**Hand-over after the visit to a regional network operator**

They are renewing small indoor substations, each feeding one transformer from a 12 kV ring. They need a medium voltage switchgear cubicle with a hand-worked switch and three fuses. Volume is about 800 a year. They expect a sound mid-priced product.

**Fit**
- It joins a row of cubicles whose sheet bodies are 845 mm deep and 1600 mm high. The row's busbars are 40 mm wide and 210 mm apart. The middle one lies 440 mm behind the body front, with undersides 1435 mm above the floor. Bar ends have 13.5 mm holes at 20 and 60 mm.
- At most 610 mm wide with the handle stowed, and 1100 mm deep over everything at rest. Behind the row, 300 mm is free.
- At most 270 kg with fuses, for their hoist.
- Fuses to DIN 43625, 12 kV, 292 mm body. One cable a phase, 22 to 40 mm across, M10 lug.

**Ratings**
- 42 kV for a minute, 75 kV impulse.
- Busbars and switch: 630 A, 20 kA for 3 s, 50 kA peak. Transformers up to 1250 kVA.
- Earthing on the cable side of the fuses: 2 kA for 1 s.

**Use**
- No more than 300 N on the handle. Switching speed must not depend on the operator. Crews will lean on a blocked handle with 500 N, and no lock may give.
- One blown fuse must disconnect all three phases.
- The fuse and cable room opens only when both ends of the fuses are earthed. Crews want to see the cable-side earth first.
- Operating points take padlocks with 8 mm shackles.
- Gas from an internal arc must leave at the rear.

**Surroundings**
- Indoors, -25 to +40 °C, with condensation. IP3X.
- They will ask for type tests to IEC 62271.

---

## What 610 mm of width decides

For 75 kV impulse I plan on 120 mm of air. Three fuse caps of 45 side by side, with four such gaps, need 3 × 45 + 4 × 120 = 615 mm before any clip or wall. So the three poles stand one behind the other, on the busbars' 210 pitch. Neighbouring fuse shields are then 144 apart.

The same width settles what surrounds the contacts. I want one rotor per cubicle that closes, isolates and earths in steps of 60°.

| Switch | Size at the limit | Result |
|---|---|---|
| Open in air | A 120 gap between blade and knife puts the knives on a 170 radius. The blades sweep 361; with 120 to each wall, the walls and end panels, that is 615 wide | Too wide, and open to condensation |
| Sealed in SF6 at 0.4 bar | Blades 190 long, gaps of about 45, tank 264 wide, 360 over its flange | Chosen |

The price is a greenhouse gas, and a tank that cannot be repaired on site. The EU bars SF6 from new switchgear up to 24 kV from 2026, so the buyer must say whether he may still use it. That is open.

The tank is 733 long and the mechanism needs 165 in front of it. Together they make 898, more than the 845 body. The front therefore stands 95 proud.

## Six live terminals through one gas wall

A welded steel tank would need six separately sealed bushings. Two cast epoxy shells hold these terminals and the three earth terminals directly, and meet at one flange with 16 bolts and one O-ring. Grooves in the terminals anchor them in the resin.

Twin blades of 30 × 6 grip knives 8 thick. The smallest plain section is the knife: 630 A / (24 × 8, less its rounded edges) = 3.3 A/mm². The busbar has 630 / (40 × 8) = 2.0 A/mm², and 3.0 beside a hole.

## A switch that must open without its handle

One over-centre spring would give a speed free of the operator, but it could not open the switch when a fuse blows. So there are two springs:

- The handle's 120° swing charges an opening spring, which a pawl latches, and takes the closing spring over centre on to a catch.
- The last part of the swing back lifts the catch, and the switch closes.
- The button or a fuse's striker lifts the pawl, and all three poles open.

The opening spring stores ½ × 34.2 N/mm × (70.2 mm)² = 84 J. I estimate 110 Nm at the handle, which is 110 / 0.447 m = 246 N on the grip. A shock absorber brakes the opening stroke after the contacts part.

A striker pushes with 80 N on a paddle 161 from the trip rod: 12.9 Nm, against an estimated 1.6 Nm to free the pawl. The rod is glass fibre, because it runs beside live parts.

## Earth on both ends of the fuses

The rotor earths the upper ends at the full 20 kA. The lower ends need only 2 kA, so a small air switch on the floor does it, driven by the shaft that turns the rotor to earth, through a cross link, bell crank and rod. A second handle would be simpler to build, but would need another lock to keep the two in step.

As the earth comes off, a hook swings in front of a keeper on the cable cover, and then through it. With the cover away, a sprung plunger blocks the hook and holds the earth on. A flag on the lower shaft shows behind a window.

The hook bars the cover from about 2.5° of the lower shaft's 30°, and the earth must not part before that. Tongues reaching 64 from the fuses' axis would let go at about 4°, only 2 mm later at the hook, and with a keeper welded out of true the cover could open on unearthed cables. So the tongues reach 84 and let go at about 7°, which is 6 mm later. With the earth off, their tips stand 136 from the open fingers and 125 from the earth riser.

The flag hangs 78 behind the cover. Once raised, a corner some 17 wide would still show in the window, and more of it from the right. So a dark screen, riveted inside the cover, stands 8 in front of the raised flag. It covers every line of sight through the lower window to the raised flag, and none to the flag when earthed.

## Keeping an arc away from the operator

The tank has a bursting disc with a 90 mm bore, which blows towards the lower of two rear flaps. A nylon M4 screw holds each flap shut. At 0.15 bar the opening of 360 × 170 carries 918 N, of which about 480 N falls on the screw. That is 55 MPa in its thread, about what nylon stands, so the tearing pressure must be tested. A flap thrown right out reaches 213 behind the body. The cover's two windows have a second pane inside.

## Sheet for 800 a year

The skin has about 8 m² of sheet. At 3 mm it would weigh some 63 kg more than at 2 mm, and take my 215 kg estimate to 278 kg. So it is 2 mm, stiffened by flanges. Press tools would not pay at 800, so it is laser cut and bent. The frame is riveted, which spares the zinc that welding would burn off.

| Pieces | Material | Process and what it asks |
|---|---|---|
| Frame, rear wall, roof | Galvanised steel | Laser, brake; riveted flanges, but the roof is flat and screwed |
| End panels, fascia, hood, cover | Steel DC01, painted | Laser, brake; threads and earth points masked |
| Shells, rotor, insulators | Cast epoxy | Moulded round inserts; draft |
| Blades, contacts | Copper, silvered | Cut from sheet or plate; rounded edges |
| Bars and cable terminals | Copper | Sawn bar, drilled, some bent |
| Mechanism plates, cranks, links | Steel S355, zinc plated | Laser; bearing and pin holes machined |
| Charging shaft, cam, rollers | Steel 16MnCr5 | Turned or cut, case-hardened |
| Posts, trunnions, spring rods | Free-cutting steel | Turned |
| Windows and guards; socket plates | Polycarbonate; ABS | Injection moulded; draft |

Bought: fuses, shock absorbers, bursting disc, filling valve, sieve, lamp capacitors, limit switches, PTFE-lined bushes, seals, and a 50 W heater with thermostat against condensation. The cable saddles have a vee, so that one size holds cables from 22 to 40.

## Building round the switch

1. Cast the shells, fit contacts and rotor, close, test and fill the tank.
2. Slide the deck under the tank's flange; add bulkhead and mechanism.
3. Hold this core against the right wall, above the floor, then add the left wall and rivet.
4. Fit insulators, fuse clips, trip rod, lower earthing switch and earth bars.
5. Wire; fit busbars and fuses.
6. Close with rear wall, end panels, roof, fascia, hood and cover.

The main springs go in caged by 4 mm pins, which must be set again before the mechanism's front plate comes off.

## Check against the brief

| Target | Verdict |
|---|---|
| Row and busbars | Met: 845 × 1600 sheet body, bars 40 wide at 210 and 1435, the middle one at 440, 13.5 holes at 20 and 60. Lifting bolt heads stand 7.5 above the roof |
| 610 × 1100 | Met: 549 × 980 over handle, lugs and flaps |
| 300 free behind | Met: flaps reach 213 at most |
| 270 kg | To be tested: 215 kg estimated |
| 42 and 75 kV | To be tested: 120 from the links between cubicles to the window edges |
| 630 A | To be tested: 3.3 A/mm² in the knives |
| 20 kA, 50 kA peak | To be tested: the knives see 106 A/mm² for 3 s. With no heat flow that takes copper from 40 to about 300 °C, above the usual 200. The flow into blades and terminals must be worked out, or the knives made thicker |
| 2 kA cable-side earth | To be tested |
| 1250 kVA | Not shown: 1250 / (√3 × 12) = 60 A on 100 A fuses, but inrush, heat in the closed room and transfer current must be checked on the fuse maker's curves |
| Fuse and cable sizes | Met: 292 body with 45 caps, saddles for 22 to 40, M10 lug bolts |
| 300 N on the handle | To be tested: 246 N estimated |
| Speed free of the operator | Met for closing, opening and earthing: springs drive the contacts. Taking the earth off, without current, begins by hand |
| 500 N on a blocked handle | To be tested: the cross link buckles near 11.7 kN and sees 6.9 kN; the other locks are unproven. Hook, plunger, catch and trip arm need their sums before release, as does the lever's drive pin, with 14 kN in each shear plane |
| One fuse trips three phases | To be tested |
| Access only when earthed | To be tested: the hook bars the cover from about 2.5° of the lower shaft's 30°, and the earth parts at about 7°. That lead is 6 mm at the hook, less whatever the welded keeper sits out of true, which its drawing must limit |
| Earth visible | To be tested: the flag stands behind the lower window when earthed, and behind the cover's screen with the earth off. Slanting views through the window must be tried |
| 8 mm padlock | Not shown: the shut guard leaves 8.25 of the 8.5 hole free, less paint and play. The hole must move outward |
| Climate, IP3X, arc to the rear | To be tested |
| Type tests to IEC 62271 | Open: none done yet |
| Mid price | Not costed |

Weak spot still open: the opening shock absorber keeps only 1 mm of its stroke in reserve, so it needs a tolerance sum or a longer stroke. Accepted: the lower earthing switch cannot take the busbars' fault current, since the brief asks only 2 kA there.

design.py (build123d, millimetres) builds the pieces and their assembly, and ends with product, the parts list, where each made piece names the folder of its shop programs. Its other words: bodies: what moves as one, the first standing still; joins: how the copies of a body hold; joints: a tree, each at 0 in the pose drawn; after: joints that move first; holds_by: the pair that keeps a setting, or hand, or load; lifts_off: kept on by its weight, or free to be pulled out; stops: copies that meet at the end of a range; loops: pins that close a linkage; followers: pushed along until they touch; springs: their two ends; order: each copy with the way it comes from, and how far; show: about six seconds of the product at work; stands: false if it is held, hung or bolted down; mounted: what a wall, door or bench holds; comes_out: pulls right out; pushed: stays until it is moved on; yearly: how many are made in a year; spec: the ratings, loads, sizes and flows of such a product; turn: leaves its place by turning; tools: tool points with their payload; harnesses: wires and cables with their ends, holds and runs, cut to length; fills: oil, gas, sand, potting or vacuum in a vessel, not drawn. Part 1 of 7:

FILE: design.py
"""12 kV ring main cubicle: SF6 three-position switch, striker fuses and a lower earthing switch."""
from functools import cache
from math import acos, asin, atan2, cos, degrees, dist, radians, sin, tan

from build123d import *


def polar(centre, radius, angle):
    return centre[0] + radius * cos(radians(angle)), centre[1] + radius * sin(radians(angle))


def heading(start, end):
    return degrees(atan2(end[1] - start[1], end[0] - start[0]))


def grid(us, vs):
    return [(u, v) for u in us for v in vs]


def either(middle, half):
    return middle - half, middle + half


ZERO = (0, 0)
RIGHT, LEFT, BACK, FORE, UP, DOWN = (1, 0, 0), (-1, 0, 0), (0, 1, 0), (0, -1, 0), (0, 0, 1), (0, 0, -1)
CUT = Mode.SUBTRACT
DRAFT, BLEND, ROOT_BLEND = 1, 0.5, 0.4  # of mouldings
TIGHT, POINT_ANGLE = 0.02, 140  # a dowel's hole under its size; of drills
PLAY = 0.2  # beside what turns on a pin
PITCH = {3: 0.5, 4: 0.7, 5: 0.8, 6: 1, 8: 1.25, 10: 1.5, 12: 1.75}

# ---- Body
WIDTH, DEPTH, HEIGHT = 500, 845, 1600
SHEET, STOUT, BEND_R, FLANGE, CORNER_GAP = 2, 3, 2, 25, 0.2
SETBACK = SHEET + BEND_R
SIDE = WIDTH / 2
INNER = SIDE - SHEET
FLAT = INNER - SETBACK
WALL_TOP = HEIGHT - SHEET
RAIL_Y = (10, 817)  # span of the flanges that run front to back
FLOOR_Z, FLOOR_HEM_Z = 45, 6
UPRIGHT_W, UPRIGHT_TOP = 34, 958
SOLE_W, ANCHORS = 42, grid((-228, 228), (93, 748))  # slots 13 x 18
BULKHEAD_Y, BULKHEAD_LIP, BROW_Y = 70, 20, -25
SHELF_Y = -32
SILL_LIP, SILL_RETURN = 42, -12.5  # its return lies 1 under the cable cover's top flange
BUS_WINDOW, BUS_CHAMFER = (90, 790, 1300, 1571), 60  # 120 from the links to the next cubicle
COUPLING_HOLES = grid((110, 800), (200, 700, 1150)) + [(102, 1536), (800, 1470)]  # for M8 bolts to the next cubicle
TAPE, TAPE_CROSS_Z = (6, 4.5), 1270
TAPE_LOOP = [(70, 55), (816, 55), (816, 1515), (786, 1545), (786, 1574), (70, 1574)]
ROOF_LIP, LIFT_X, LIFT_Y, LIFT_T, LIFT_W, LIFT_FOOT = 40, 228, (114, 759), 4, 32, 1548
LIFT_RIVETS = grid(either(0, 8), (1564,))
PLUG_HOLE, EARTH_ENTRY = 25, (-60, 820)
FLOOR_PLUGS = [(x - 3 * x / abs(x), y) for x, y in ANCHORS] + [EARTH_ENTRY]
RIVET_HOLE, COATED_HOLE = 5.1, {3: 3.2, 4: 4.2}  # for blind rivets
CLINCH_HOLE = {3: 4.2, 4: 5.4, 5: 6.4, 6: 8.7, 8: 10.5, 12: 17}

# ---- Front
FRONT_Y = -95
FASCIA_X, FASCIA_Z = -122, (1003, 1370)
SEAM = 1
LIP_SCREW_Z, LIP_END = 991, FLAT - 2  # the cable cover's side flanges rise past the lips' ends
FASCIA_LIP_X, BLANK_LIP_X = (-110, 22, 120), (-185,)
FASCIA_TOP_X, BLANK_TOP_X, TOP_SCREW_Y = (-100, 200), (-185,), -20
HOOD_SCREWS = grid((-150, 150), (-12,))
STRIP_AT, STRIP_SIZE = (-60, 1570), (250, 20)
RATING_AT, RATING_SIZE = (-36, 1338), (147, 42)
LABEL_T, LEGEND_T, LABEL_RIVET_IN = 1, 0.5, 5.5
TICK_ANGLES, TICK_R, TICK_W, TICK_DEPTH = (90, 150, 270, 330), (26, 33), 1, 0.3  # the indicator's bar meets them when closed and when earthed
LAMP_AT, LAMP_BEZEL, LAMP_BODY, LAMP_DEPTH, LAMP_PITCH = (62.5, 1149), (72, 34), (66, 28), 22, 16
LAMP_BOARD, LAMP_BOARD_T, LAMP_BOARD_HOLE, LAMP_BOSS_U, LAMP_BOSS_L = (61, 23), 1.6, 2.4, 26.5, 12
PLATE_FACE_Y = FRONT_Y - 3
KEYHOLE_D, KEYHOLE_SLOT = 17.5, (29, 7.5)
HINGE_X, HINGE_Y, KNUCKLE_R, KNUCKLE_L, KNUCKLE_PLAY = 235, -102.5, 4, 14, 0.3
PIN_CORE, PIN_SEAT, PIN_EYE, PIN_EYE_L, GUARD_WALL = 2.7, 3 - TIGHT, 3.4, 11, 2
UPPER_GUARD, LOWER_GUARD = (143, 1285, 1358), (129, 1014, 1203)  # left edge, bottom, top
UPPER_LUG, LOWER_LUG, LUG_SIZE = (190, 1322), (160, 1143), (5, 40)
UPPER_PAD, LOWER_PAD, PAD_SIZE = (209, 1321), (209, 1092), (21, 26)
BUTTON_AT, BUTTON_SIZE, BUTTON_STROKE = (210, 1062), (23, 24), 10
FLAG_AT, FLAG_WINDOW = (167.5, 1036), 15
COVER_Y, COVER_Z, COVER_LIFT = -32, (46, 980), 18.5
COVER_STUDS, COVER_PLAY = grid((-232, 232), (560, 900)), 1.5  # welded in a jig; studs and lugs have this play to each side
COVER_NECK, COVER_HEAD = 6.5, 15
WINDOWS, WINDOW_SIZE, WINDOW_HOLE = [(123, 667), (123, 233)], (77, 136), (66, 124)
FLAG_ARM, FLAG_ARM_W = [ZERO, (105, -25), (168, 26), (182, 26)], 22  # behind the lower window, from the earthing shaft
EARTH_FLAG, EARTH_FLAG_RIVETS = [(155, 8), (215, 8), (215, 58), (170, 58)], FLAG_ARM[2:]  # its right edge and rivets
FLAG_SCREEN, FLAG_SCREEN_Z = [(12, COVER_Y + SHEET), (38, COVER_Y + SHEET), (38, 38), (118, 38)], (212, 305)  # over the raised flag, clear of the lowered one
SCREEN_RIVETS = grid((24,), (230, 287))
WINDOW_PLUG, WINDOW_T, LAMP_HOLE, LAMP_BEZEL_T = [s - 0.6 for s in WINDOW_HOLE], 3, [s + 0.6 for s in LAMP_BODY], 2.5
WINDOW_WINGS, LAMP_WINGS = (WINDOW_PLUG[1] / 2, 10, (90, 270)), (LAMP_BODY[0] / 2, 8, (0, 180))  # reach, width, directions
WING = [(-4.4, 0), (-4.1, -12), (-0.4, -12), (0.9, -3), (0.9, -2.5), (-0.4, -2.3), (-1.4, -10.5), (-2.5, -10.5), (-2.7, 0)]  # from the wall's outside; it catches a coated sheet of up to 2.4
PANE_SIZE, PANE_ROOM, PANE_DEPTH, PANE_STUDS = (116, 160), (70, 130), 11, grid(either(0, 48), either(0, 68))
WING_WINDOW = (WING[-1][0], 1.3)
LEDGE_L, LEDGE_Y, LEDGE_LIP, LEDGE_RIVET_Y = 300, -60, 12, -17
FOOT_NOSE, PIVOT_X, PIVOT_Y, PIVOT_Z = (-10, 27), SIDE - COVER_PLAY, -14, 22
FOOT_HOLE, FOOT_SINK = 5, 9
FOOT_END, FOOT_SCREWS, LUG_RIVET_X, COVER_TILT = 82, grid((22, 70), (24,)), (218, 232), 75
PANEL_GAP, PANEL_Y, PANEL_EDGES = 3, 5, (17, 13)
PANEL_SCREWS_LOW = [(45, 24), (422.5, 15), (800, 24)]
PANEL_SCREWS = grid((62, 285, 560, 783), (1586,)) + grid((45, 800), (380, 1420, 1567))
WINDOW_BOLTS = grid((110, 282.5, 455, 627.5, 800), (1285,)) + grid((175, 422.5, 670), (1585,))  # round the bus window
PANEL_STUDS, PANEL_STUD, PANEL_SPACER = COUPLING_HOLES + WINDOW_BOLTS, (6, 18), (6.4, 15, PANEL_GAP)  # flush under the paint, they keep an end panel on its seal until the flaps open
ROOF_SIDE_Y, ROOF_SIDE_X, ROOF_END_X, ROOF_END_Y = (150, 370, 590, 805), 235, (-100, 100), (35, 830)
VENT_Z, VENT_SIZE, FLAP_LAP, FLAP_AXIS_Y = (1090, 1420), (360, 170), 15, DEPTH + 10
FLAP_PLAY, FLAP_PIN_L, FLAP_RIVET_OUT, FLAP_RIVET_Z = 0.5, 4.8, 20, (-9, 9)
LEVER_D, LEVER_BEND, LEVER_PIN, LEVER_PIN_IN = 16, 32, (6, 26), (12, 28)  # one pin drives, the other turns 1 behind the fascia's keyhole and keeps it in its slots
LEVER_AT, LEVER_Z, LEVER_ARM, LEVER_NOSE, LEVER_CLIP_Z, LEVER_CLIP_FOOT = (-SIDE - 18, 260), 1200, 500, 140, (940, 1140), 12.5

# ---- Switch
AXIS = (62.5, 1205)
MID_Y, POLE_PITCH = 440, 210
POLES = (-POLE_PITCH, 0, POLE_PITCH)
POLE_Y = [MID_Y + p for p in POLES]
TANK_W, TANK_L, TANK_R, TANK_WALL = 264, 660, 90, 10
JOINT, DOME_H, TUB_H, FLANGE_T, COVE = 50, 155, 140, 16, 4  # joint and dome over the axis, tub under it
DOME_ROOM, TUB_ROOM = DOME_H - TANK_WALL, TUB_H - TANK_WALL
TUB, DOME = (1.5, 80), (5, 70)  # taper and edge radius
NUMBER_PAD, NUMBER_PAD_AT = (26, 30), (POLE_PITCH / 2, -35)  # on the tub's flanks, for the serial number
NOSE, TAIL, BED_W = BULKHEAD_Y + SHEET - MID_Y, 365, 360
DECK_Z = AXIS[1] + JOINT - FLANGE_T
FLANGE_BOLTS = grid((-151, 151), range(-250, 251, 100)) + grid((-85, 85), (-342, 342))
DECK_BOLTS = grid((-171, 171), (-300, 0, 300))
SHELL_DOWEL, SHELL_DOWELS, DOWEL_HOLE = (8, 24), grid((-151, 151), (0,)), 8.1  # they put the upper knives over the lower ones within 0.1
NOSE_BOLTS, VALVE_AT, FILLING_BORE = grid((-40, 40), (12, -48)), (0, -50), 6
GLAND_BORE, GLAND_D, GLAND_BOLTS = 28, 62, [polar(ZERO, 24.5, a) for a in (45, 135, 225, 315)]
TAIL_BOSS, TAIL_BOSS_L = (62, -147), 100  # half width and bottom
RELIEF_AT, RELIEF_D, RELIEF_DEPTH, RELIEF_GROOVE = (0, -88), 90, 88, (96, 104, 2.4)  # 64 cm2, for the gas that a 20 kA arc drives out
DISC_D, DISC_T, DISC_DOME, DISC_FLANGE, DISC_BOLTS = 108, 0.5, 12, 112, grid(either(0, 46), either(0, 46))
TAIL_BOLTS = GLAND_BOLTS + [(u, RELIEF_AT[1] + v) for u, v in DISC_BOLTS]
STRAP_W, STRAP_T, STRAP_BOLTS = 25, 4, [TAIL_BOLTS[5], TAIL_BOLTS[2]]
SEAL_OUT, SEAL_CORD = 3, 5
SIEVE_Y, SIEVE = 70, (6.6, 56, 14)
TONGUE_R, CONTACT_R, SHOULDER_R, GROOVE_R, GROOVE_W, GROOVE_D, TERMINAL_D = 98, 106, 115, 128, 5, 24, 32
POLE_END, EARTH_END, CONE_TIP, PROUD, SHROUD_END = 230, 144, 119, 3, 205  # the mould seals on the bare rod at both ends
BUSHING_R, BUSHING_SHEDS = (24, 28, 40), [(178, 45), (191, 45), (204, 56)]  # tip, core and foot; height and radius
DOME_RIBS, DOME_RIB_T, FIN_Z, FIN_R, FIN_GAP = [(106, 8), (130, 0)], 4, 122, 68, 40  # a rib's height and overhang
HOOP_W, HOOP_WALL, HOOP_FLANK = 64, 18, 6  # the dome's wall under each pair of fins
KNIFE_W, KNIFE_R, SQUARE, SQUARE_L, STUB_L, SHAFT_TANG = 24, 84, 17, 36, 99, (11.9, 7)
# Spread by the pinch, the blades stand clear of their spacers and press with their springs' 90 N; at 50 kA their pull on each other raises this to 520 N, against 240 N of blow-off.
KNIFE_T, PINCH, BLADE, BLADE_BOLT_R, BLADE_ANGLE, BLADE_FLOAT = 8, 1, (190, 30, 6), 56, -30, 0.6
UPPER_KNIVES, LOWER_KNIVES, EARTH_KNIVES = ([270], -22), ([270, 330], -22), ([240], 14)
LIMB_W = 26  # from a terminal to its earthing knife
LIMB_R = TONGUE_R + LIMB_W / 2
ARC_PLATE_T, ARC_PLATE_U, CHUTE_SCREW, CHUTE_FOOT, CHUTE_MOUTH, CHUTE_LUG_T = 1.5, (-29, -35, -41), (-15.5, -CONTACT_R), -114, -66, 5
CHUTE_U, CHUTE_END_WALL, CHUTE_HALF, CHUTE_ROOM, CHUTE_VENT, ARC_PLATE_HALF, ARC_PLATE_GAP = (-47, -22), 4, 26, 20, 14, 22.4, 12  # the last five from the blades' middle plane
ROTOR_D, ROTOR_ENDS, ROTOR_PIN, ROTOR_ARM = 50, (-296, 316), 298, 48
RING_GROOVE, STUB_SEALS, STUB_HEAD, GLAND_SEAL, GLAND_T = 4, (16, 32), (38, 10.7), 16.5, 8  # seals from the square and from the flange
RELIEF_WALL, RELIEF_L = 2.5, DEPTH - SHEET - MID_Y - TAIL - GLAND_T
BUSBAR, BUSBAR_L, BUSBAR_CORNER, BUSBAR_HOLE, EDGE_R, SHIELD_SEAT = (40, 8), 245, 8, 13.5, 2, 8
BUSBAR_HOLES = grid((*either(0, BUSBAR_L / 2 - 20), *either(0, AXIS[0])), (0,))

# ---- Mechanism; each level is the rear face of its piece
EARTH_AT, SWITCH_AT, TRIP_AT = (167.5, 1325), (167.5, 1085), (223.5, 1022)
REAR_PLATE_Y, FRONT_PLATE_Y, REAR_T, PLATE_T = 46, -52, 6, 4
SHAFTS, BUSH_SEAT, JOURNAL, FORK_T, CRANK_T, LIFTER_T = [AXIS, EARTH_AT, SWITCH_AT], 30 - 2 * TIGHT, 24.95, 6, 8, 12
MAIN_SHAFT_L, EARTH_SHAFT_L, CHARGING_SHAFT_L, DIAL_SEAT = 144.5, 136.8, 125, (12, 9, 13.5)  # the seat's diameter, flats and length
MAIN_SHAFT_Y, SLEEVE_Y, SHOULDER_BLEND = 55, REAR_PLATE_Y - 1, 0.6
BUSH_BORE = 25.1  # 25.05 once pressed in
CROSS_DISC, CROSS_SLOT, CROSS_DISC_Y = (38, 19.6), (12, 7.2), 67.8  # the Oldham coupling between mechanism and tank
HUB_BORE, HUB_D, HUB_SEAT, DRIVER_SEAT, DRIVER_SINK, SLOT_PLAY = 18, 24, 23, 22, 29, 0.5
CRANK_BUSH, CRANK_SLEEVE_L, WRAP = (HUB_BORE, 20, 25), 27.8, 0.04  # ISO 3547: a wrapped bush is made over its size, for an H7 seat
SOCKET_BORE, SOCKET_SLOT, SLOT_CORNER, EARTH_SLOTS = (16.5, 24), (6.5, 10), 1, (30, 10, -10, -30)
TOOLING_HOLE, EYE_D, EYE_T, TRUNNION_D, TRUNNION_FLAT = 6.6, 22, 12, 22, 40
REAR_FACE_Y, FRONT_FACE_Y = REAR_PLATE_Y - REAR_T, FRONT_PLATE_Y - PLATE_T
PLATE_GAP = REAR_FACE_Y - FRONT_PLATE_Y
PLATE_X, PLATE_Z = (-92, 244), (1008, 1362)
FORK_Y, CRANK_Y, CAM_Y, SPRING_Y, DOG_Y, TRIP_ARM_Y, DRIVER_Y, DIAL_Y, SHUTTER_Y = 34, 26, 17, -12, -31.8, -34, -40.8, -76, -82
POSTS, POST_D, POST_SPIGOT = [(-68, 1346), (-68, 1085), (228, 1346), (196, 1019)], 16, (12, 3.5)
MOUNTS = [(-68, 1205), (228, 1135), (118, 1346)]
# The lever's forward swing only charges: the driver turns the cam until the pawl latches it, and the catch holds the crank past its dead centre.
# The last 8 degrees of the swing back lift the catch, and the switch closes. The driver is then clear of the cam's whole travel: the switch trips free.
# Lever and trip shaft bar each other, so that the spring cannot throw the lever. Past its free run, the driver's second pin stands over the trip arm's shoe, and the pawl cannot be lifted.
# While a striker or the button keeps the pawl out, the shoe's end stops that pin before the driver meets the cam. With the switch closed, the catch's hook stops the lever short of the shoe.
THROW, TRIP_ANGLE, PAWL_DROP = 90, 10, 9.15
DEAD_CENTRE, HELD = 30, 43  # of the cranks, from open; of the switch crank on its catch
LOST_MOTION, LATCH_TURN, CAM_TURN = 53, 91, 94  # of the cam: before it takes its crank along, on the pawl, at the lever's stop
LEVER_SWING = 120
FREE_RUN = LEVER_SWING - CAM_TURN
CRANK_R, ROLLER_D, ROLLER_L, PIN_HEAD, SWITCH_REST, EARTH_REST = 85.5, 16, 8.4, 2, 189, 261
SWITCH_ROLLER, EARTH_ROLLER = polar(SWITCH_AT, CRANK_R, SWITCH_REST), polar(EARTH_AT, CRANK_R, EARTH_REST)
INDEX = heading(AXIS, polar(EARTH_AT, CRANK_R, EARTH_REST - THROW)) - heading(AXIS, EARTH_ROLLER)
FORK_RIM, FORK_HORN, FORK_ROOT, HORN_W = 126, 141, 72, 32
FORK_SLOTS = heading(AXIS, EARTH_ROLLER), heading(AXIS, SWITCH_ROLLER) - INDEX
FORK_TOOLING = [polar(ZERO, 105, angle + side * 14) for angle, side in zip(FORK_SLOTS, (-1, 1))]
CAM_TOOLING = [polar(ZERO, 40, angle) for angle in (25, 235)]
STOP_R, STOP_D, STOP_SEAT, STOP_THREAD_L, SWITCH_STOP, EARTH_STOP = 34, 14, 12, 15, 228, 20
STOPS = [polar(SWITCH_AT, STOP_R, SWITCH_STOP), polar(EARTH_AT, STOP_R, EARTH_STOP)]
BUFFER_R, BUFFER_ANGLE, BUFFER_D, BUFFER_SEAT = 38, 25, 18, 10  # the roller that strikes the shock absorber
BUFFER_AT = polar(SWITCH_AT, BUFFER_R, BUFFER_ANGLE)
DAMPER_X, DAMPER_Y, DAMPER_THREAD, DAMPER_L, DAMPER_STROKE = 205, 31.5, (20, 1.5), 115, 34
DAMPER_BUTTON, DAMPER_ROD, DAMPER_PISTON, DAMPER_SPARE = (10, 18), (6, 47), (12, 6), 1  # diameter and length; stroke not used
DAMPER_TIP = BUFFER_AT[1] + BUFFER_D / 2
DAMPER_Z = DAMPER_TIP + DAMPER_BUTTON[1] + DAMPER_SPARE
BLOCK_Z, BLOCK_T, BLOCK_TENON, BLOCK_THREAD = 1168, 12, 28, (8, 14)
BLOCK_BOLT = (232, BLOCK_Z + BLOCK_T / 2)
CUSHION_THREAD, CUSHION_L, CUSHION_STROKE, CUSHION_ROD, CUSHION_PISTON = (14, 1.5), 67, 11, (5, 26), (9, 5)  # the absorbers that the fork strikes as the switch or the earthing switch closes
CUSHION_R, CUSHION_Y, CUSHION_BLOCK, CUSHION_BOLT, CUSHION_TAP = 133, FORK_Y - FORK_T / 2, 5, 14, (6, 12)
CUSHION_BLOCK_T, NUT_NOTCH = 15, (9, 46, 10)  # in the rear plate's edge, for a lock nut and its spanner: width, length and offset
CUSHIONS = [(polar(polar(AXIS, CUSHION_R, slot), HORN_W, slot + way), slot + way) for slot, way in ((FORK_SLOTS[0] + 2 * INDEX, 90), (FORK_SLOTS[1], -90))]
CUSHION_BOLTS = [polar(polar(at, CUSHION_BLOCK + CUSHION_BLOCK_T / 2, angle), u, angle + 90) for at, angle in CUSHIONS for u in either(0, CUSHION_BOLT)]
TOGGLE_R, TOGGLE_SPAN, SWITCH_DEAD, EARTH_DEAD = 40, 205, 73, 180
CLOSING_PIN, EARTHING_PIN, SPRING_PIN_SEAT = SWITCH_DEAD + DEAD_CENTRE, EARTH_DEAD + THROW - DEAD_CENTRE, 14
TOGGLE_REACH = dist(polar(ZERO, TOGGLE_R, THROW - DEAD_CENTRE), (TOGGLE_SPAN, 0))
CAM_R, CAM_NOTCH_R, CAM_HEEL, CAM_PIN = 58.5, 49, -13, (47, -39)
STRUTS = [  # pin and trunnion of the closing, earthing and opening springs
    (polar(SWITCH_AT, TOGGLE_R, CLOSING_PIN), polar(SWITCH_AT, TOGGLE_SPAN, SWITCH_DEAD)),
    (polar(EARTH_AT, TOGGLE_R, EARTHING_PIN), polar(EARTH_AT, TOGGLE_SPAN, EARTH_DEAD)),
    (polar(SWITCH_AT, *CAM_PIN), (-39, 1036))]
COLLAR, SEAT, SEAT_T, ROD_TAIL = 18, 11, 3, 8  # from pin and trunnion to the ends of a spring; its washer; its rod past the trunnion's axis
CAGE_HOLE = 4.2  # in rods and trunnions: a 4 mm pin cages each spring while the front plate is off
PAWL_L, PAWL_TAIL, PAWL_ROLLER_D, PAWL_ROLLER_BORE, PAWL_SEAT = 63, (26, 58), 14, 10, 5.5
PAWL_BEARING = (6, PAWL_ROLLER_BORE + TIGHT, 8)  # HK 0608
PAWL_REACH = dist(TRIP_AT, SWITCH_AT)
PAWL_ANGLE = heading(TRIP_AT, SWITCH_AT) - degrees(acos((PAWL_L**2 + PAWL_REACH**2 - (CAM_R + PAWL_ROLLER_D / 2)**2) / (2 * PAWL_L * PAWL_REACH)))
PAWL_TIP, PAWL_HOOK = polar(TRIP_AT, PAWL_L, PAWL_ANGLE), polar(TRIP_AT, PAWL_TAIL[0], PAWL_ANGLE + PAWL_TAIL[1])
PAWL_ANCHOR, NECK_AT, NECK_D, HOOK_IN = (162, 1028), 12, 3.8, 2.4
PAWL_SPRING_Y = REAR_FACE_Y - 8
DRIVER_HUB, DRIVER_R, DRIVER_WING, DRIVER_TOE, DRIVER_STUD_R, DRIVER_STUD_D, STUD_THREAD_L = 20, 34, (78, 122), 28, 31, 12, 13
DRIVER_STUD_OFF = degrees(asin(DRIVER_STUD_D / 2 / DRIVER_STUD_R))
DRIVER_STUD_ANGLE = DRIVER_WING[0] - LEVER_SWING - DRIVER_STUD_OFF
DRIVER_PIN, DRIVER_PIN_D, DRIVER_PIN_SEAT, DOG_HUB, DOG_R, DOG_SWEEP = (25, sum(DRIVER_WING) / 2), 12, 10, 17.5, 32, 32
TOE_R, TOE_FACE = 42, DRIVER_STUD_ANGLE - DRIVER_STUD_OFF
INTERLOCK_PIN, BARRED, STRIKER_TURN = (32, TOE_FACE - DRIVER_TOE / 2), FREE_RUN - 1, 11  # where the shoe stops the lever; the most that the trip shaft turns
TRIP_ARM_T, TRIP_ARM_HUB, TRIP_ARM_SEAT, SHOE_W, SHOE_PLAY, SHOE_ARM = 6, 26, 14, 17, 0.5, [(0, 3), (-30, 19), (-60, 4), (-78, 8), (-92, 42)]
SHOE_R = INTERLOCK_PIN[0] + DRIVER_PIN_D / 2 + SHOE_PLAY
HOLD_R, HOLD_RIM, HOLD_LEAD = (65, 70), 50, 12  # the holding cam's two radii, and how far they run behind its tooth and ahead of the catch
HOLD_TURN = INDEX + heading(AXIS, polar(SWITCH_AT, CRANK_R, SWITCH_REST - HELD)) - heading(AXIS, SWITCH_ROLLER)
CATCH_AT, CATCH_LIFT, CATCH_RIDE, CATCH_TAIL_R, CATCH_TAIL_D, CATCH_LOCK_R, CATCH_EYE = (129.5, 1150), 10, 5.2, 29, 12, 32, (42, -11)
CATCH_LIFTED = polar(SWITCH_AT, CATCH_TAIL_R, DRIVER_WING[1] + degrees(asin(CATCH_TAIL_D / 2 / CATCH_TAIL_R)))  # the centre of its button's dome
CATCH_TAIL, CATCH_PAD, CATCH_BUTTON = (dist(CATCH_AT, CATCH_LIFTED), heading(CATCH_AT, CATCH_LIFTED) + CATCH_LIFT), (-2.5, 4), (7, 4, 6)  # the button's head, shank and length
CATCH_HOOK, CATCH_SPRING_Y = polar(CATCH_AT, CATCH_EYE[0], CATCH_EYE[1] - CATCH_LIFT), -35
CATCH_ANCHOR = polar(CATCH_HOOK, dist(PAWL_HOOK, PAWL_ANCHOR), 90)
FRONT_STUDS = [polar(SWITCH_AT, DRIVER_STUD_R, DRIVER_STUD_ANGLE), CATCH_AT]
LIFTER_PIN = (-12.3, 30)
TRIP_SHAFT_Y, TRIP_PIN_Y, TRIP_PIN, TRIP_ARM_PIN_Y, TRIP_ARM_PIN = 60, (33.7, -81), (3, 16), TRIP_ARM_Y - TRIP_ARM_T / 2, (3, 24)
TRIP_JOURNAL, TRIP_SEAT, TRIP_BUSH, TRIP_HOLE = 9.95, 14, (10.15, 14.03, REAR_T), 25  # the bush is 10.1 once pressed in; the coupling runs clear of the bulkhead
LIFTER_Y = TRIP_PIN_Y[0] + LIFTER_T / 2
SHUTTER_R, SHUTTER_REST = 30, -60
SHUTTER_PIN = polar(AXIS, SHUTTER_R, SHUTTER_REST)
SHUTTER_TRAVEL = 2 * (AXIS[1] - SHUTTER_PIN[1])
GUIDE_T, GUIDE_L, GUIDE_D, GUIDE_SCREW, BUTTON_SEAT, PUSH_L = 3, 24, 22, 20, (4, 10), 38
FLAG_HUB, DIAL_HUB, DIAL_D, DIAL_T = (16, 10), (1.9, 13), 45, 3
CONTACT_SPRING = (1.6, 11, 4.5, 19, 14)  # wire, outside, coils, free and fitted length; 90 N
TOGGLE_SPRING = (5, 28, 16, 179, dist(*STRUTS[0]) - COLLAR - SEAT)  # 1400 N at dead centre, 650 N closed: 24 J
EARTHING_SPRING = (5, 28, 18, 185, dist(*STRUTS[1]) - COLLAR - SEAT)  # 1430 N at dead centre, 750 N earthed: 25 J
OPENING_SPRING = (6.5, 38, 17, 218, dist(*STRUTS[2]) - COLLAR - SEAT)  # 110 N at rest, 2400 N charged: 84 J, and 82 Nm where the contacts part
PAWL_SPRING = (1, 8, 20, 34, dist(PAWL_HOOK, PAWL_ANCHOR) + 2 * HOOK_IN)  # pulls with 16 to 21 N
BUTTON_SPRING, PLUNGER_SPRING = (1, 13.5, 6, 37, 31), (0.8, 9.4, 9, 36, 16)
PILLARS = grid((SWITCH_AT[0],), either(AXIS[1], 65))
SIGNAL_ANGLES, SIGNAL_R, SIGNAL_CAM_R, SIGNAL_NOSE, SIGNAL_STROKE = (60, 180), 54, 20, (15, 16), 2.5  # earthed and closed; the nose's offset and width
SIGNAL_CASE, SIGNAL_T, SIGNAL_HOLES, SIGNAL_BUSH, SIGNAL_ROLLER = ((-6.5, 17.5), either(0, 24.5)), 17.5, grid((0,), either(0, 12.7)), (12, -17.5), (12.7, 4)
SIGNAL_Y, SIGNAL_PIN, SIGNAL_STEM, SIGNAL_COLLAR = FRONT_FACE_Y - SIGNAL_T / 2, (4, 36), (7, 26), (10, 3)
SIGNAL_TIP = SIGNAL_NOSE[0] + SIGNAL_NOSE[1] / 2 - SIGNAL_STROKE - SIGNAL_R  # the free roller, from the switch's screws

# ---- Fuse bay and lower earthing switch
FUSE_BODY, FUSE_D, CAP_D, CAP_L, FUSE_TOP = 292, 67, 45, 33, 910  # DIN 43625, 12 kV
FUSE_FOOT = FUSE_TOP - FUSE_BODY - 2 * CAP_L
CLIP_IN, CLIP_W, CLIP_T, CLIP_HOLES = 19, 26, 1.5, grid(either(0, 7.5), (0,))
CLIP_Z = (FUSE_FOOT + CLIP_IN, FUSE_TOP - 16)  # the upper clip stands 4 from the fuse's body and 3 from its end
BAR_U, BAR_W, BAR_T, SHIELD_T, DROP_U = 32.5, 40, 6, 3, -14
INSULATOR_L, INSULATOR_BOLT = 130, 22
INSULATOR_SHEDS = list(zip(range(42, 115, 18), (55, 38, 55, 38, 55)))  # height and radius; the wide ones keep 125 of air between the fuse's shield and the tap
RAIL_X = AXIS[0] + BAR_U + BAR_T + SHIELD_T + INSULATOR_L
RAIL_RIVETS = grid((170, MID_Y, 710), either(CLIP_Z[0], 59))
TONGUE_Y, TONGUE_Z, LUG_Z = 14, FUSE_FOOT - 35, FUSE_FOOT - 77
TONGUE_BOLTS = grid((-9,), either(TONGUE_Z, 7.5))
CARRIER_CLIP_Z = CLIP_Z[1] - AXIS[1] + POLE_END
CARRIER_FACE = [(-20, -BAR_T), (BAR_U, -BAR_T), (BAR_U, CARRIER_CLIP_Z - 13.5)]
TERMINAL_FACE = [(BAR_U, CLIP_IN + 13.5), (BAR_U, 0), (DROP_U, 0), (DROP_U, LUG_Z - FUSE_FOOT - 20)]
TONGUE_TIP, TONGUE_W, TONGUE_LEAD, TONGUE_HOLE = -84, 30, 2, 9  # on its wide holes a tongue is centred in the closed fingers, and then tightened
TRIP_BRACKET_Y = 745
TRIP_RIVETS = grid((TRIP_BRACKET_Y + 20,), either(TRIP_AT[1], 14))
PADDLE_Y, PADDLE_HUB, PADDLE_PIN_Y, PADDLE_PIN, PADDLE_PIN_SEAT = 26, 24, 42, (4, 24), 4.1
PADDLE_ANGLE, PADDLE_ARM, PADDLE_WALL, PADDLE_RIB, PADDLE_RIB_PITCH = 210, (18, 14), 2.5, 1.8, 16
TRIP_ROD_D, TRIP_ROD_L, GLUE_BORE, TANG, COUPLING_D, COUPLING_L, COUPLING_FLOOR = 16, 670, 16.2, (5, 7), 22, 50, 20
COUPLING_PIN, COUPLING_PIN_IN, COUPLING_PILOT, COUPLING_SLOT = (4, 20), 18, (10.3, 4), 11
PADDLE_PINS = [y + PADDLE_PIN_Y - BULKHEAD_Y for y in POLE_Y]
BELL_AT, LINK_R, LINK_ANGLE, ROD_ANGLE = (-200, EARTH_AT[1]), 40, 315, 45
LINK_Y, ARM_Y, LOCK_Y, ROD_Y, LINK_T, LOCK_T = 65, 57, 61, 49, 6, 10
LINK_PIN_SEAT, LINK_PIN_HEAD, LINK_COLLAR, LINK_HUB = 12, 1.2, 1.8, 44
BELL_PLATE, BELL_PLATE_T, BELL_THREAD_L = ((-240, -125), (1250, 1360)), 8, 22
BELL_RIVETS = grid(*((a + 10, b - 10) for a, b in BELL_PLATE))
LINK_W, LINK_BELLY, ROD_T, ROD_FLANGE, ROD_FLANGE_IN = 22, (44, 75), 4, (20, 22), 30
LOW_AT, LOW_CRANK, LOW_ARM_ANGLE = (-75, 140), (110, 165), 77
LINK_PINS = [polar(EARTH_AT, LINK_R, LINK_ANGLE), polar(BELL_AT, LINK_R, LINK_ANGLE)]
ROD_PINS = [polar(BELL_AT, LINK_R, ROD_ANGLE), polar(LOW_AT, *LOW_CRANK)]
FINGER_T, FINGER_BOLT_R, FINGER_SPRING_R, FINGER_HEAD_R, LEAD_BOLT_R = 3, (234, 258), 351, (366, 395), 50
FINGER_W, FINGER_PINCH, FINGER_LIP = 25, 0.6, (15, 11, 30)  # a lip's place from the middle, length and flare: the pair catches a tongue that stands 7 off
LOW_JOURNAL, LOW_TAIL = 24.85, 19.85  # loose in their bushes, whose brackets are bent
END_THREAD = (8, 18)
SEAT_FLATS, SEAT_L, LOCK_SEAT_L, LOCK_HUB = 18, LINK_T - PLAY, LOCK_T + SHEET - PLAY, 72  # the flats on the two earthing shafts' ends
HOOK_R, HOOK_ARC, PLUNGER_TRAVEL, PLUNGER_D, PLUNGER_L, PLUNGER_GUIDE_L, GUIDE_SPIGOT = 77, (37, 33), 14, 12, 44, 62, 20
PLUNGER_AT, KEEPER_END = polar(LOW_AT, HOOK_R, 81), 66
PEDESTAL_Y, PEDESTAL_T, PEDESTAL_W, PEDESTAL_SCREWS = 725, 5, 64, grid(either(0, 20), (22,))
LOCK_PEDESTAL_Y, LOCK_PEDESTAL_T, LOCK_PEDESTAL_U, PROP_SCREWS = 68, 8, -122, grid((-106, 18), (-22,))
PROP_D, PROP_FLATS, LOCK_TOOLING = 22, (19, 12), [(-55, -40), (-15, 55)]
PEDESTAL_BUSH, LOCK_BUSH = (20, 23, 11.5, 30, 1.5), (25, 28, 11.5, 35, 1.5)  # ISO 3547: bore, H7 seat, length, flange and its thickness
SHAFT_PIN, SHAFT_TAIL = (4, 30), 22
SHAFT_PIN_Y = PEDESTAL_Y + PEDESTAL_BUSH[2] - PEDESTAL_BUSH[-1] + 0.5 + SHAFT_PIN[0] / 2
GLAND_PLATE, GLAND_SCREWS, CLAMP_RIVETS = (190, POLE_PITCH - 1), grid((-83, 83), (-70, 70)), grid((62,), (-25, 25))
CLAMP_Z, CLAMP_U, CLAMP_VEE, CLAMP_BOLT, CLAMP_STEP = 85, 14, 24, 36, (42, 55)
EARTH_BAR, EARTH_BAR_Y, EARTH_BAR_Z, EARTH_BAR_L, EARTH_PILLAR_X = (30, 8), 790, 70, 470, (-160, 160)
RISER_X, RISER_FOOT_X, STATION_X, LEAD_X = AXIS[0] - EARTH_END - EARTH_BAR[1], -120, -20, 20
RISER_FACE = [(RISER_FOOT_X - 15, EARTH_BAR_Z + EARTH_BAR[1]), (RISER_X, EARTH_BAR_Z + EARTH_BAR[1]), (RISER_X, AXIS[1] + 15)]
EARTH_LINK_SPAN = (POLE_Y[0] - 15, EARTH_BAR_Y + 15)
STAY_X, STAY_Z, STAY_W = RISER_X - EARTH_BAR[1], (450, 830), 40
STAY_RIVETS = grid((STAY_X - 20,), either(0, 10))
HEATER_AT, HEATER_SCREW, HEATER_FOOT_T, HEATER_HALF = (-190, 220), 85, 2, 70
DIN_AT, DIN_L, DIN_T, DIN_SCREW = (-50, 1480), 300, 1, 137.5  # EN 60715 rail
EARTH_BLOCK_X, TERMINAL_X, BREAKER_X, THERMOSTAT_X, SIGNAL_TERMINAL_X = (-156, -162), (-150, -144, -138), -100, -55, range(0, 31, 6)
TERMINAL, END_CLAMP, BREAKER, THERMOSTAT = (6, 48, 36, 47), (8, 44, 28, 35), (18, 86, 51.5, 75), (33, 60, 40, 46)
END_CLAMP_X = [x + side * (TERMINAL[0] + END_CLAMP[0]) / 2 for row in (EARTH_BLOCK_X + TERMINAL_X, SIGNAL_TERMINAL_X) for x, side in ((min(row), -1), (max(row), 1))]
WIRE_Y, TIE_Z, TIE_HIGH = 28, range(160, 1331, 130), 4.5
TAP_RUN_Z, TAP_TIE_Y, TAP_TIE_Z, SILL_TIE_X, PLATE_TIE_X = 480, range(550, 129, -POLE_PITCH // 2), TIE_Z[3:7], range(200, -41, -80), -50
# In the fuse room all low-voltage wires but their short ends run in riveted, earthed steel ducts.
DUCT_T, DUCT_DEEP, DUCT_WIDE, DUCT_FOOT, TAP_CORNER_Y = 1, 22, 28, 20, 62
DUCT_SECTION = [(0, -DUCT_WIDE / 2 - DUCT_FOOT), (0, -DUCT_WIDE / 2), (-DUCT_DEEP, -DUCT_WIDE / 2), (-DUCT_DEEP, DUCT_WIDE / 2), (-0.5, DUCT_WIDE / 2)]  # from the wall and from the wires
DUCT_RIVET, DUCT_X, DUCT_TOP = DUCT_WIDE / 2 + DUCT_FOOT - 8, SIDE - UPRIGHT_W + 2, FASCIA_Z[0] - SHEET - DUCT_DEEP
CORNER_SECTION, CORNER_FOOT_TOP, LEFT_DUCT_Z = [(DUCT_X, SHEET + 0.5), (DUCT_X, 55), (INNER, 55), (INNER, 88)], 935, 90
WALL_DUCT_Y, SILL_DUCT_X, DUCT_ENTRIES = (3, 620), (-125, DUCT_X - DUCT_T - 0.5), [(0, 54), *((y - 95, y - 50) for y in POLE_Y)]
LEFT_DUCT_RIVETS, RIGHT_DUCT_RIVETS = grid((79,), range(120, 901, 260)), grid((79,), range(540, 901, 180))
WALL_DUCT_RIVETS, SILL_DUCT_RIVETS = grid(range(110, 601, 245), (TAP_RUN_Z - DUCT_RIVET,)), grid(range(-100, 191, 145), (WIRE_Y + DUCT_RIVET,))
GROMMETS, SUPPLY_ENTRY = [(-228, WIRE_Y), (-104, WIRE_Y)], (-150, 35)
SIGNAL_TIES, RAIL_TIES, RAIL_TIE_ANGLE = grid((55, -60), (1310,)), [(-200, 1412), (-55, 1412)], (25, 0)
LAMP_EARTH, HOOD_EARTH, STUD_FLANGE, TAG_T = (-30, 1185), (-200, 1540), (6.5, 1), 0.8
COVER_EARTH, FLOOR_EARTH, TAB_L = (195, 100), (195, 130), 12

FLOOR_RIVETS = grid((110, 320, 530, 740), (24,))
DECK_RIVETS = grid((130, 350, 570, 790), (DECK_Z - 15,))
BULKHEAD_RIVETS = grid((BULKHEAD_Y + 12,), range(1040, 1541, 125))
SILL_RIVETS = grid((22, 48), (978,))
SHELF_RIVETS = grid((20, 48), (1381,))
REAR_RIVETS = grid((DEPTH - 15,), range(100, 1541, 240))
FRAME_RIVETS = FLOOR_RIVETS + DECK_RIVETS + BULKHEAD_RIVETS + SILL_RIVETS + SHELF_RIVETS
CROSS_X = (-200, -20, 200)
SILL_CROSS, SHELF_CROSS, DECK_TAB = grid(CROSS_X, (950,)), grid(CROSS_X, (1381,)), grid((-220, -135), (DECK_Z - 15,))
DECK_CROSS, FLOOR_CROSS = grid(CROSS_X, (DECK_Z - 15,)), grid(CROSS_X, (24,))
FLAP_AXIS_Z = [z + VENT_SIZE[1] / 2 + FLAP_LAP + 3 for z in VENT_Z]
FLAP_SCREWS = [(0, z - VENT_SIZE[1] / 2 - 8) for z in VENT_Z]
FLAP_X = VENT_SIZE[0] / 2 + FLAP_LAP
FLAP_RIVETS = [(x, z + dz) for z in FLAP_AXIS_Z for x in either(0, FLAP_X + FLAP_RIVET_OUT) for dz in FLAP_RIVET_Z]


# ======================================================================== features

def across(axis, start, end):
    """The plane from which a sketch is extruded over start to end: it shows (y, z), (x, z) or (x, y)."""
    return {"x": Plane.YZ.offset(start), "y": Plane.XZ.offset(-end), "z": Plane.XY.offset(start)}[axis]


def prism(sketch, axis, start, end, mode=Mode.ADD):
    plane = across(axis, start, end)
    extrude(plane * sketch, amount=end - start, dir=plane.z_dir, mode=mode)


def wedge(sketch, axis, root, tip, draft=DRAFT, blend=0, corner=0):
    """A prism that narrows from root to tip, with a radius on its corners and a blend round its tip."""
    face = sketch.face()
    solid = Solid.extrude_taper(face if face.normal_at().Z > 0 else -face, (0, 0, abs(tip - root)), draft)
    if corner:
        solid = solid.fillet(corner, solid.edges().group_by(Axis.Z, tol_digits=1)[1])
    if blend:
        solid = solid.fillet(blend, solid.edges().group_by(Axis.Z)[-1])
    return across(axis, root, root) * (solid if (tip > root) != (axis == "y") else solid.mirror(Plane.XY))


def drafted(sketch, axis, root, tip, mode=Mode.ADD, draft=DRAFT, blend=0, corner=0):
    add(wedge(sketch, axis, root, tip, draft, blend, corner), mode=mode)


def pockets(sketch, axis, mouth, floor):
    """Cores a moulding out between its ribs."""
    for face in sketch.faces():
        drafted(face, axis, mouth, floor, CUT, blend=BLEND, corner=1)


def corners(face):
    rim = face.wire().order_edges()
    return [face.vertices().sort_by_distance(b @ 0)[0] for a, b in zip(rim[-1:] + rim, rim) if (a % 1).dot(b % 0) < 0.99]


def cove(piece, z, radius):
    """Blends the wall into the flange's face at this height."""
    fillet(piece.faces().filter_by(Plane.XY).filter_by_position(Axis.Z, z - 1, z + 1)[0].inner_wires()[0].edges(), radius)


def block(xs, ys, zs, mode=Mode.ADD):
    with Locations((min(xs), min(ys), min(zs))):
        Box(*(abs(b - a) for a, b in (xs, ys, zs)), align=Align.MIN, mode=mode)


def discs(d, places):
    with BuildSketch() as sketch:
        with Locations(*places):
            Circle(d / 2)
    return sketch.sketch


def panes(size, radius, places):
    with BuildSketch() as sketch:
        with Locations(*places):
            RectangleRounded(*size, radius)
    return sketch.sketch


def pane(us, vs, radius):
    return panes((us[1] - us[0], vs[1] - vs[0]), radius, [(sum(us) / 2, sum(vs) / 2)])


def holes(axis, start, end, d, places):
    prism(discs(d, places), axis, start, end, CUT)


def limb(start, end, width, mode=Mode.ADD):
    """A round-ended arm or slot in the open sketch."""
    with Locations(((start[0] + end[0]) / 2, (start[1] + end[1]) / 2)):
        SlotCenterToCenter(dist(start, end), width, rotation=heading(start, end), mode=mode)


def tapered_limb(length, angle, root, tip):
    """An arm from the origin of the open sketch, with these widths at its root and its round tip."""
    end, flank = polar(ZERO, length, angle), degrees(acos((root - tip) / 2 / length))
    Polygon(*(polar(at, width / 2, angle + side * flank) for at, width, side in ((ZERO, root, -1), (end, tip, -1), (end, tip, 1), (ZERO, root, 1))), align=None)
    add(discs(tip, [end]))


def stadium(start, end, width):
    with BuildSketch() as sketch:
        limb(start, end, width)
    return sketch.sketch


def outline(points, radius=0):
    with BuildSketch() as sketch:
        Polygon(*points, align=None)
        if radius:
            fillet(sketch.vertices(), radius)
    return sketch.sketch


def arc_limb(radius, start, sweep, width, mode=Mode.ADD):
    SlotArc(Edge.make_three_point_arc(*(polar(ZERO, radius, start + sweep * k / 2) for k in range(3))), width, mode=mode)


def arc_slot(radius, start, sweep, d):
    """A slot whose ends stop a pin after the sweep, and whose flanks stay clear of it."""
    short = degrees(SLOT_PLAY / radius)
    arc_limb(radius, start + short, sweep - 2 * short, d + 2 * SLOT_PLAY + 0.1, CUT)


def sector(radius, start, finish):
    with BuildSketch() as sketch:
        with BuildLine():
            rim = CenterArc(ZERO, radius, start, finish - start)
            Polyline(rim @ 1, ZERO, rim @ 0)
        make_face()
    return sketch.sketch


def flatted(d, flats):
    """A round with two flats along x."""
    with BuildSketch() as sketch:
        Circle(d / 2)
        Rectangle(d + 1, flats, mode=Mode.INTERSECT)
    return sketch.sketch


def strip(points, t, radii):
    """The section of a bent strip: one face runs through the points, and the metal lies to its left."""
    near = [Vector(*p) for p in points]
    lefts = [Vector(0, 0, 1).cross(b - a).normalized() for a, b in zip(near, near[1:])]
    far = [p + (a + b) * (t / (1 + a.dot(b))) for p, a, b in zip(near, lefts[:1] + lefts, lefts + lefts[-1:])]
    with BuildSketch() as sketch:
        Polygon(*near, *far[::-1], align=None)
        for p, q, a, b, r in zip(near[1:], far[1:], lefts, lefts[1:], radii):
            outside, inside = (p, q) if a.cross(b).Z > 0 else (q, p)
            fillet(sketch.vertices().sort_by_distance(outside)[0], r + t)
            fillet(sketch.vertices().sort_by_distance(inside)[0], r)
    return sketch.sketch


def fold(axis, start, end, points, t=SHEET, r=BEND_R):
    prism(strip(points, t, r if isinstance(r, list) else [r] * len(points)), axis, start, end)


def half_section(points, blend=0):
    with BuildSketch(Plane.XZ) as sketch:
        Polygon(*points, align=None)
        if blend:
            fillet([v for v in sketch.vertices() if v.X > 0], blend)
    return sketch.sketch


def turned(points, at=Location(), blend=0, mode=Mode.ADD):
    """Revolves (radius, z) points about the z axis of a place."""
    revolve(at * half_section(points, blend), at.z_axis, mode=mode)


def steps(*runs, start=0, lead=0.5):
    """The profile of a stepped shaft from (diameter, length) runs, with a chamfer at each end."""
    points, z = [], start
    for d, length in runs:
        points += [(d / 2, z), (d / 2, z + length)]
        z += length
    first, last = points[0][0], points[-1][0]
    if lead:
        points = [(first - lead, start), (first, start + lead), *points[1:-1], (last, z - lead), (last - lead, z)]
    return [(0, start), *points, (0, z)]


def core_drill(d):
    return round(d - PITCH[d] + 0.01, 1)


def blind_hole(d, depth, at):
    """Ends in the drill's point, under the place."""
    turned([(0, 0), (d / 2, 0), (d / 2, -depth), (0, -depth - d / 2 / tan(radians(POINT_ANGLE / 2)))], at, mode=CUT)


def centre_hole(z):
    turned([(0, z), (1.5, z), (0, z - 1.5)], mode=CUT)


def tapped(d, depth, at):
    """A blind thread under the place, with its core hole two pitches deeper."""
    blind_hole(core_drill(d), depth + 2 * PITCH[d], at)
    turned(steps((d, depth), start=-depth, lead=0), at, mode=CUT)


def flat_bar(face):
    """Round-edged copper bar, bent on the flat."""
    with BuildPart() as bar:
        fold("y", -BAR_W / 2, BAR_W / 2, face, BAR_T, BAR_T)
        fillet([edge for side in bar.faces().filter_by(Axis.Y) for edge in side.edges() if abs(edge.length - BAR_T) > 0.01], EDGE_R)
    return bar.part


def mill_flats(width, start, end):
    for side in (-1, 1):
        block((-30, 30), (side * width / 2, side * 30), (start, end), CUT)


def hexagon(flats):
    with BuildSketch() as sketch:
        RegularPolygon(flats / 2, 6, major_radius=False)
    return sketch.sketch


def on(x, y, z, way, x_dir=None):
    """A place whose z axis points along way."""
    return Location(Plane((x, y, z), x_dir=x_dir, z_dir=way))


def front(at, y, angle=0):
    """A place seen from the front: its x and y lie along x and z, turned by angle, and its z points at the operator."""
    return on(at[0], y, at[1], FORE, RIGHT) * Rot(0, 0, angle)


def behind(at, y):
    return on(at[0], y, at[1], BACK, RIGHT)


FLIP = Rot(180, 0, 0)


# ======================================================================== standard parts

HEX = {5: (8, 3.5, 4.7), 6: (10, 4, 5.2), 8: (13, 5.3, 6.8), 10: (16, 6.4, 8.4), 12: (18, 7.5, 10.8), 14: (17, 0, 5), 20: (24, 0, 8)}  # flats, head, nut (from M14: lock nuts)
CAP = {4: (7, 3), 5: (8.5, 4), 6: (10, 5), 8: (13, 6), 12: (18, 10)}  # head, key
BUTTON = {5: (9.5, 2.75, 3), 6: (10.5, 3.3, 4)}  # head, height, key
PAN = {2.2: (4.2, 1.8), 3: (5.6, 2.4), 4: (8, 3.1)}
WASHER = {4: (4.3, 9, 0.8), 6: (6.4, 12, 1.6), 8: (8.4, 16, 1.6), 10: (10.5, 20, 2), 12: (13, 24, 2.5)}
SPRING_WASHER = {6: (6.4, 14, 1.5), 8: (8.4, 18, 2), 10: (10.5, 23, 2.5), 12: (13, 29, 3)}
LARGE_WASHER = {5: (5.3, 15, 1.2), 8: (9, 28, 3), 12: (13, 37, SEAT_T)}
SAFETY_WASHER = (8.4, 13, 0.8)
FLANGE_NUT = (14.2, 1.1, 6)  # flange, its thickness, height
CLINCH = {3: (6.3, 1.5), 4: (7.9, 2), 5: (8.7, 2), 6: (11, 4), 8: (12.7, 5.5), 12: (20.6, 8.5)}
E_CLIP = {4: (9, 0.7), 6: (12, 0.7), 8: (16, 1), 9: (18.5, 1.1), 12: (23, 1.3)}


def shank(d, length):
    turned([(0, -length), (0.4 * d, -length), (d / 2, 0.1 * d - length), (d / 2, 0), (0, 0)])


@cache
def make_hex_bolt(d, length):
    with BuildPart() as bolt:
        prism(hexagon(HEX[d][0]), "z", 0, HEX[d][1])
        shank(d, length)
    return bolt.part


@cache
def make_cap_screw(d, length):
    with BuildPart() as screw:
        turned(steps((d, length), (CAP[d][0], d), start=-length))
        prism(hexagon(CAP[d][1]), "z", 0.45 * d, d, CUT)
    return screw.part

@cache
def make_button_screw(d, length):
    head, high, key = BUTTON[d]
    with BuildPart() as screw:
        prism(discs(head, [ZERO]), "z", 0, high)
        fillet(screw.edges().sort_by(Axis.Z)[-1], 0.8 * high)
        shank(d, length)
        prism(hexagon(key), "z", 0.4 * high, high, CUT)
    return screw.part


@cache
def make_sunk_screw(d, length):
    with BuildPart() as screw:
        turned([(0, -1.12 * d), (1.12 * d, 0), (0, 0)])
        shank(d, length)
        prism(hexagon(0.625 * d), "z", -0.4 * d, 0, CUT)
    return screw.part


@cache
def make_pan_screw(d, length):
    head, high = PAN[d]
    with BuildPart() as screw:
        prism(discs(head, [ZERO]), "z", 0, high)
        fillet(screw.edges().sort_by(Axis.Z)[-1], high / 2)
        shank(d, length)
        for a, b in ((0.45, 0.1), (0.1, 0.45)):
            block(either(0, a * d), either(0, b * d), (0.4 * high, high), CUT)
    return screw.part


@cache
def make_nut(d, collar=0):
    flats, _, high = HEX[d]
    with BuildPart() as nut:
        prism(hexagon(flats), "z", 0, high)
        if collar:
            prism(discs(0.9 * flats, [ZERO]), "z", high, high + collar)
        holes("z", 0, high + collar, d, [ZERO])
    return nut.part


@cache
def make_ring(bore, outside, length):
    with BuildPart() as ring:
        with BuildSketch():
            Circle(outside / 2)
            Circle(bore / 2, mode=CUT)
        extrude(amount=length)
    return ring.part


def make_washer(d):
    return make_ring(*WASHER[d])


@cache
def make_spring_washer(d):
    return make_ring(*SPRING_WASHER[d])


@cache
def make_rivet(d, grip):
    rim, high = 0.875 * d, 0.6 * d
    with BuildPart() as rivet:
        with BuildSketch(Plane.XZ):
            with BuildLine():
                Polyline((rim, 0), (d / 2, 0), (d / 2, -grip), (rim, -grip))
                TangentArc((0, high), (rim, 0), tangent=(1, 0))
                TangentArc((0, -grip - high), (rim, -grip), tangent=(1, 0))
                Line((0, high), (0, -grip - high))
            make_face()
        revolve(axis=Axis.Z)
    return rivet.part


@cache
def make_clinch_nut(d):
    with BuildPart() as nut:
        turned(steps((CLINCH_HOLE[d], 0.9), CLINCH[d], start=-0.9, lead=0))
        holes("z", -1, CLINCH[d][1], d, [ZERO])
    return nut.part


def clip_groove(d):
    return d, E_CLIP[d][1] + 0.05


@cache
def make_e_clip(groove):
    outside, t = E_CLIP[groove]
    with BuildPart() as clip:
        with BuildSketch():
            Circle(outside / 2)
            Circle(groove / 2, mode=CUT)
            Rectangle(outside, 0.85 * groove, align=(Align.MIN, Align.CENTER), mode=CUT)
        extrude(amount=t)
    return clip.part


@cache
def make_dowel(d, length):
    with BuildPart() as pin:
        turned(steps((d, length), lead=d / 10))
    return pin.part


@cache
def make_o_ring(bore, cord):
    with BuildPart() as ring:
        Torus((bore + cord) / 2, cord / 2)
    return ring.part


@cache
def make_flanged_bush(bore, outside, length, flange, t):
    with BuildPart() as bush:
        turned(steps((outside, length - t), (flange, t), start=t - length, lead=0.3))
        holes("z", t - length, t, bore, [ZERO])
        chamfer(bush.edges().filter_by(GeomType.CIRCLE).group_by(SortBy.RADIUS)[0], 0.4)
    return bush.part


def make_wrapped_bush(bore, seat, length, *flange):
    return make_flanged_bush(bore, seat + WRAP, length, *flange) if flange else make_ring(bore, seat + WRAP, length)


def make_weld_stud():
    with BuildPart() as stud:
        turned(steps(STUD_FLANGE, (5, 11), lead=0.3))
    return stud.part


def make_clinch_stud(d, length):
    return pin((d, length))  # its head is pressed flush into the sheet


def make_flange_nut():
    """DIN 6923, M6."""
    with BuildPart() as nut:
        prism(hexagon(HEX[6][0]), "z", 0, FLANGE_NUT[2])
        prism(discs(FLANGE_NUT[0], [ZERO]), "z", 0, FLANGE_NUT[1])
        holes("z", 0, FLANGE_NUT[2], 6, [ZERO])
    return nut.part


def make_earth_tab():
    """DIN 46244 blade, 6.3 x 0.8."""
    with BuildPart() as tab:
        prism(panes((10, 24), 2, [ZERO]), "z", 0, 1)
        block(either(0, 3.15), either(0, 0.4), (1, TAB_L))
    return tab.part


def make_grommet(skin=0, hole=20):
    with BuildPart() as grommet:
        turned(steps((hole + 3, 2.5), (hole, SHEET), (hole + 5, 2.5), start=-SHEET - 2.5, lead=1))
        holes("z", -5, 2.5 - skin, hole - 6, [ZERO])
    return grommet.part


@cache
def make_tie_mount():
    """The wires run along x."""
    with BuildPart() as mount:
        prism(panes((19, 19), 2, [ZERO]), "z", 0, 1.5)
        block((-4, 4), (-3, 3), (1.5, TIE_HIGH))
        block((-2.2, 2.2), (-3, 3), (1.5, TIE_HIGH - 1.2), CUT)
    return mount.part
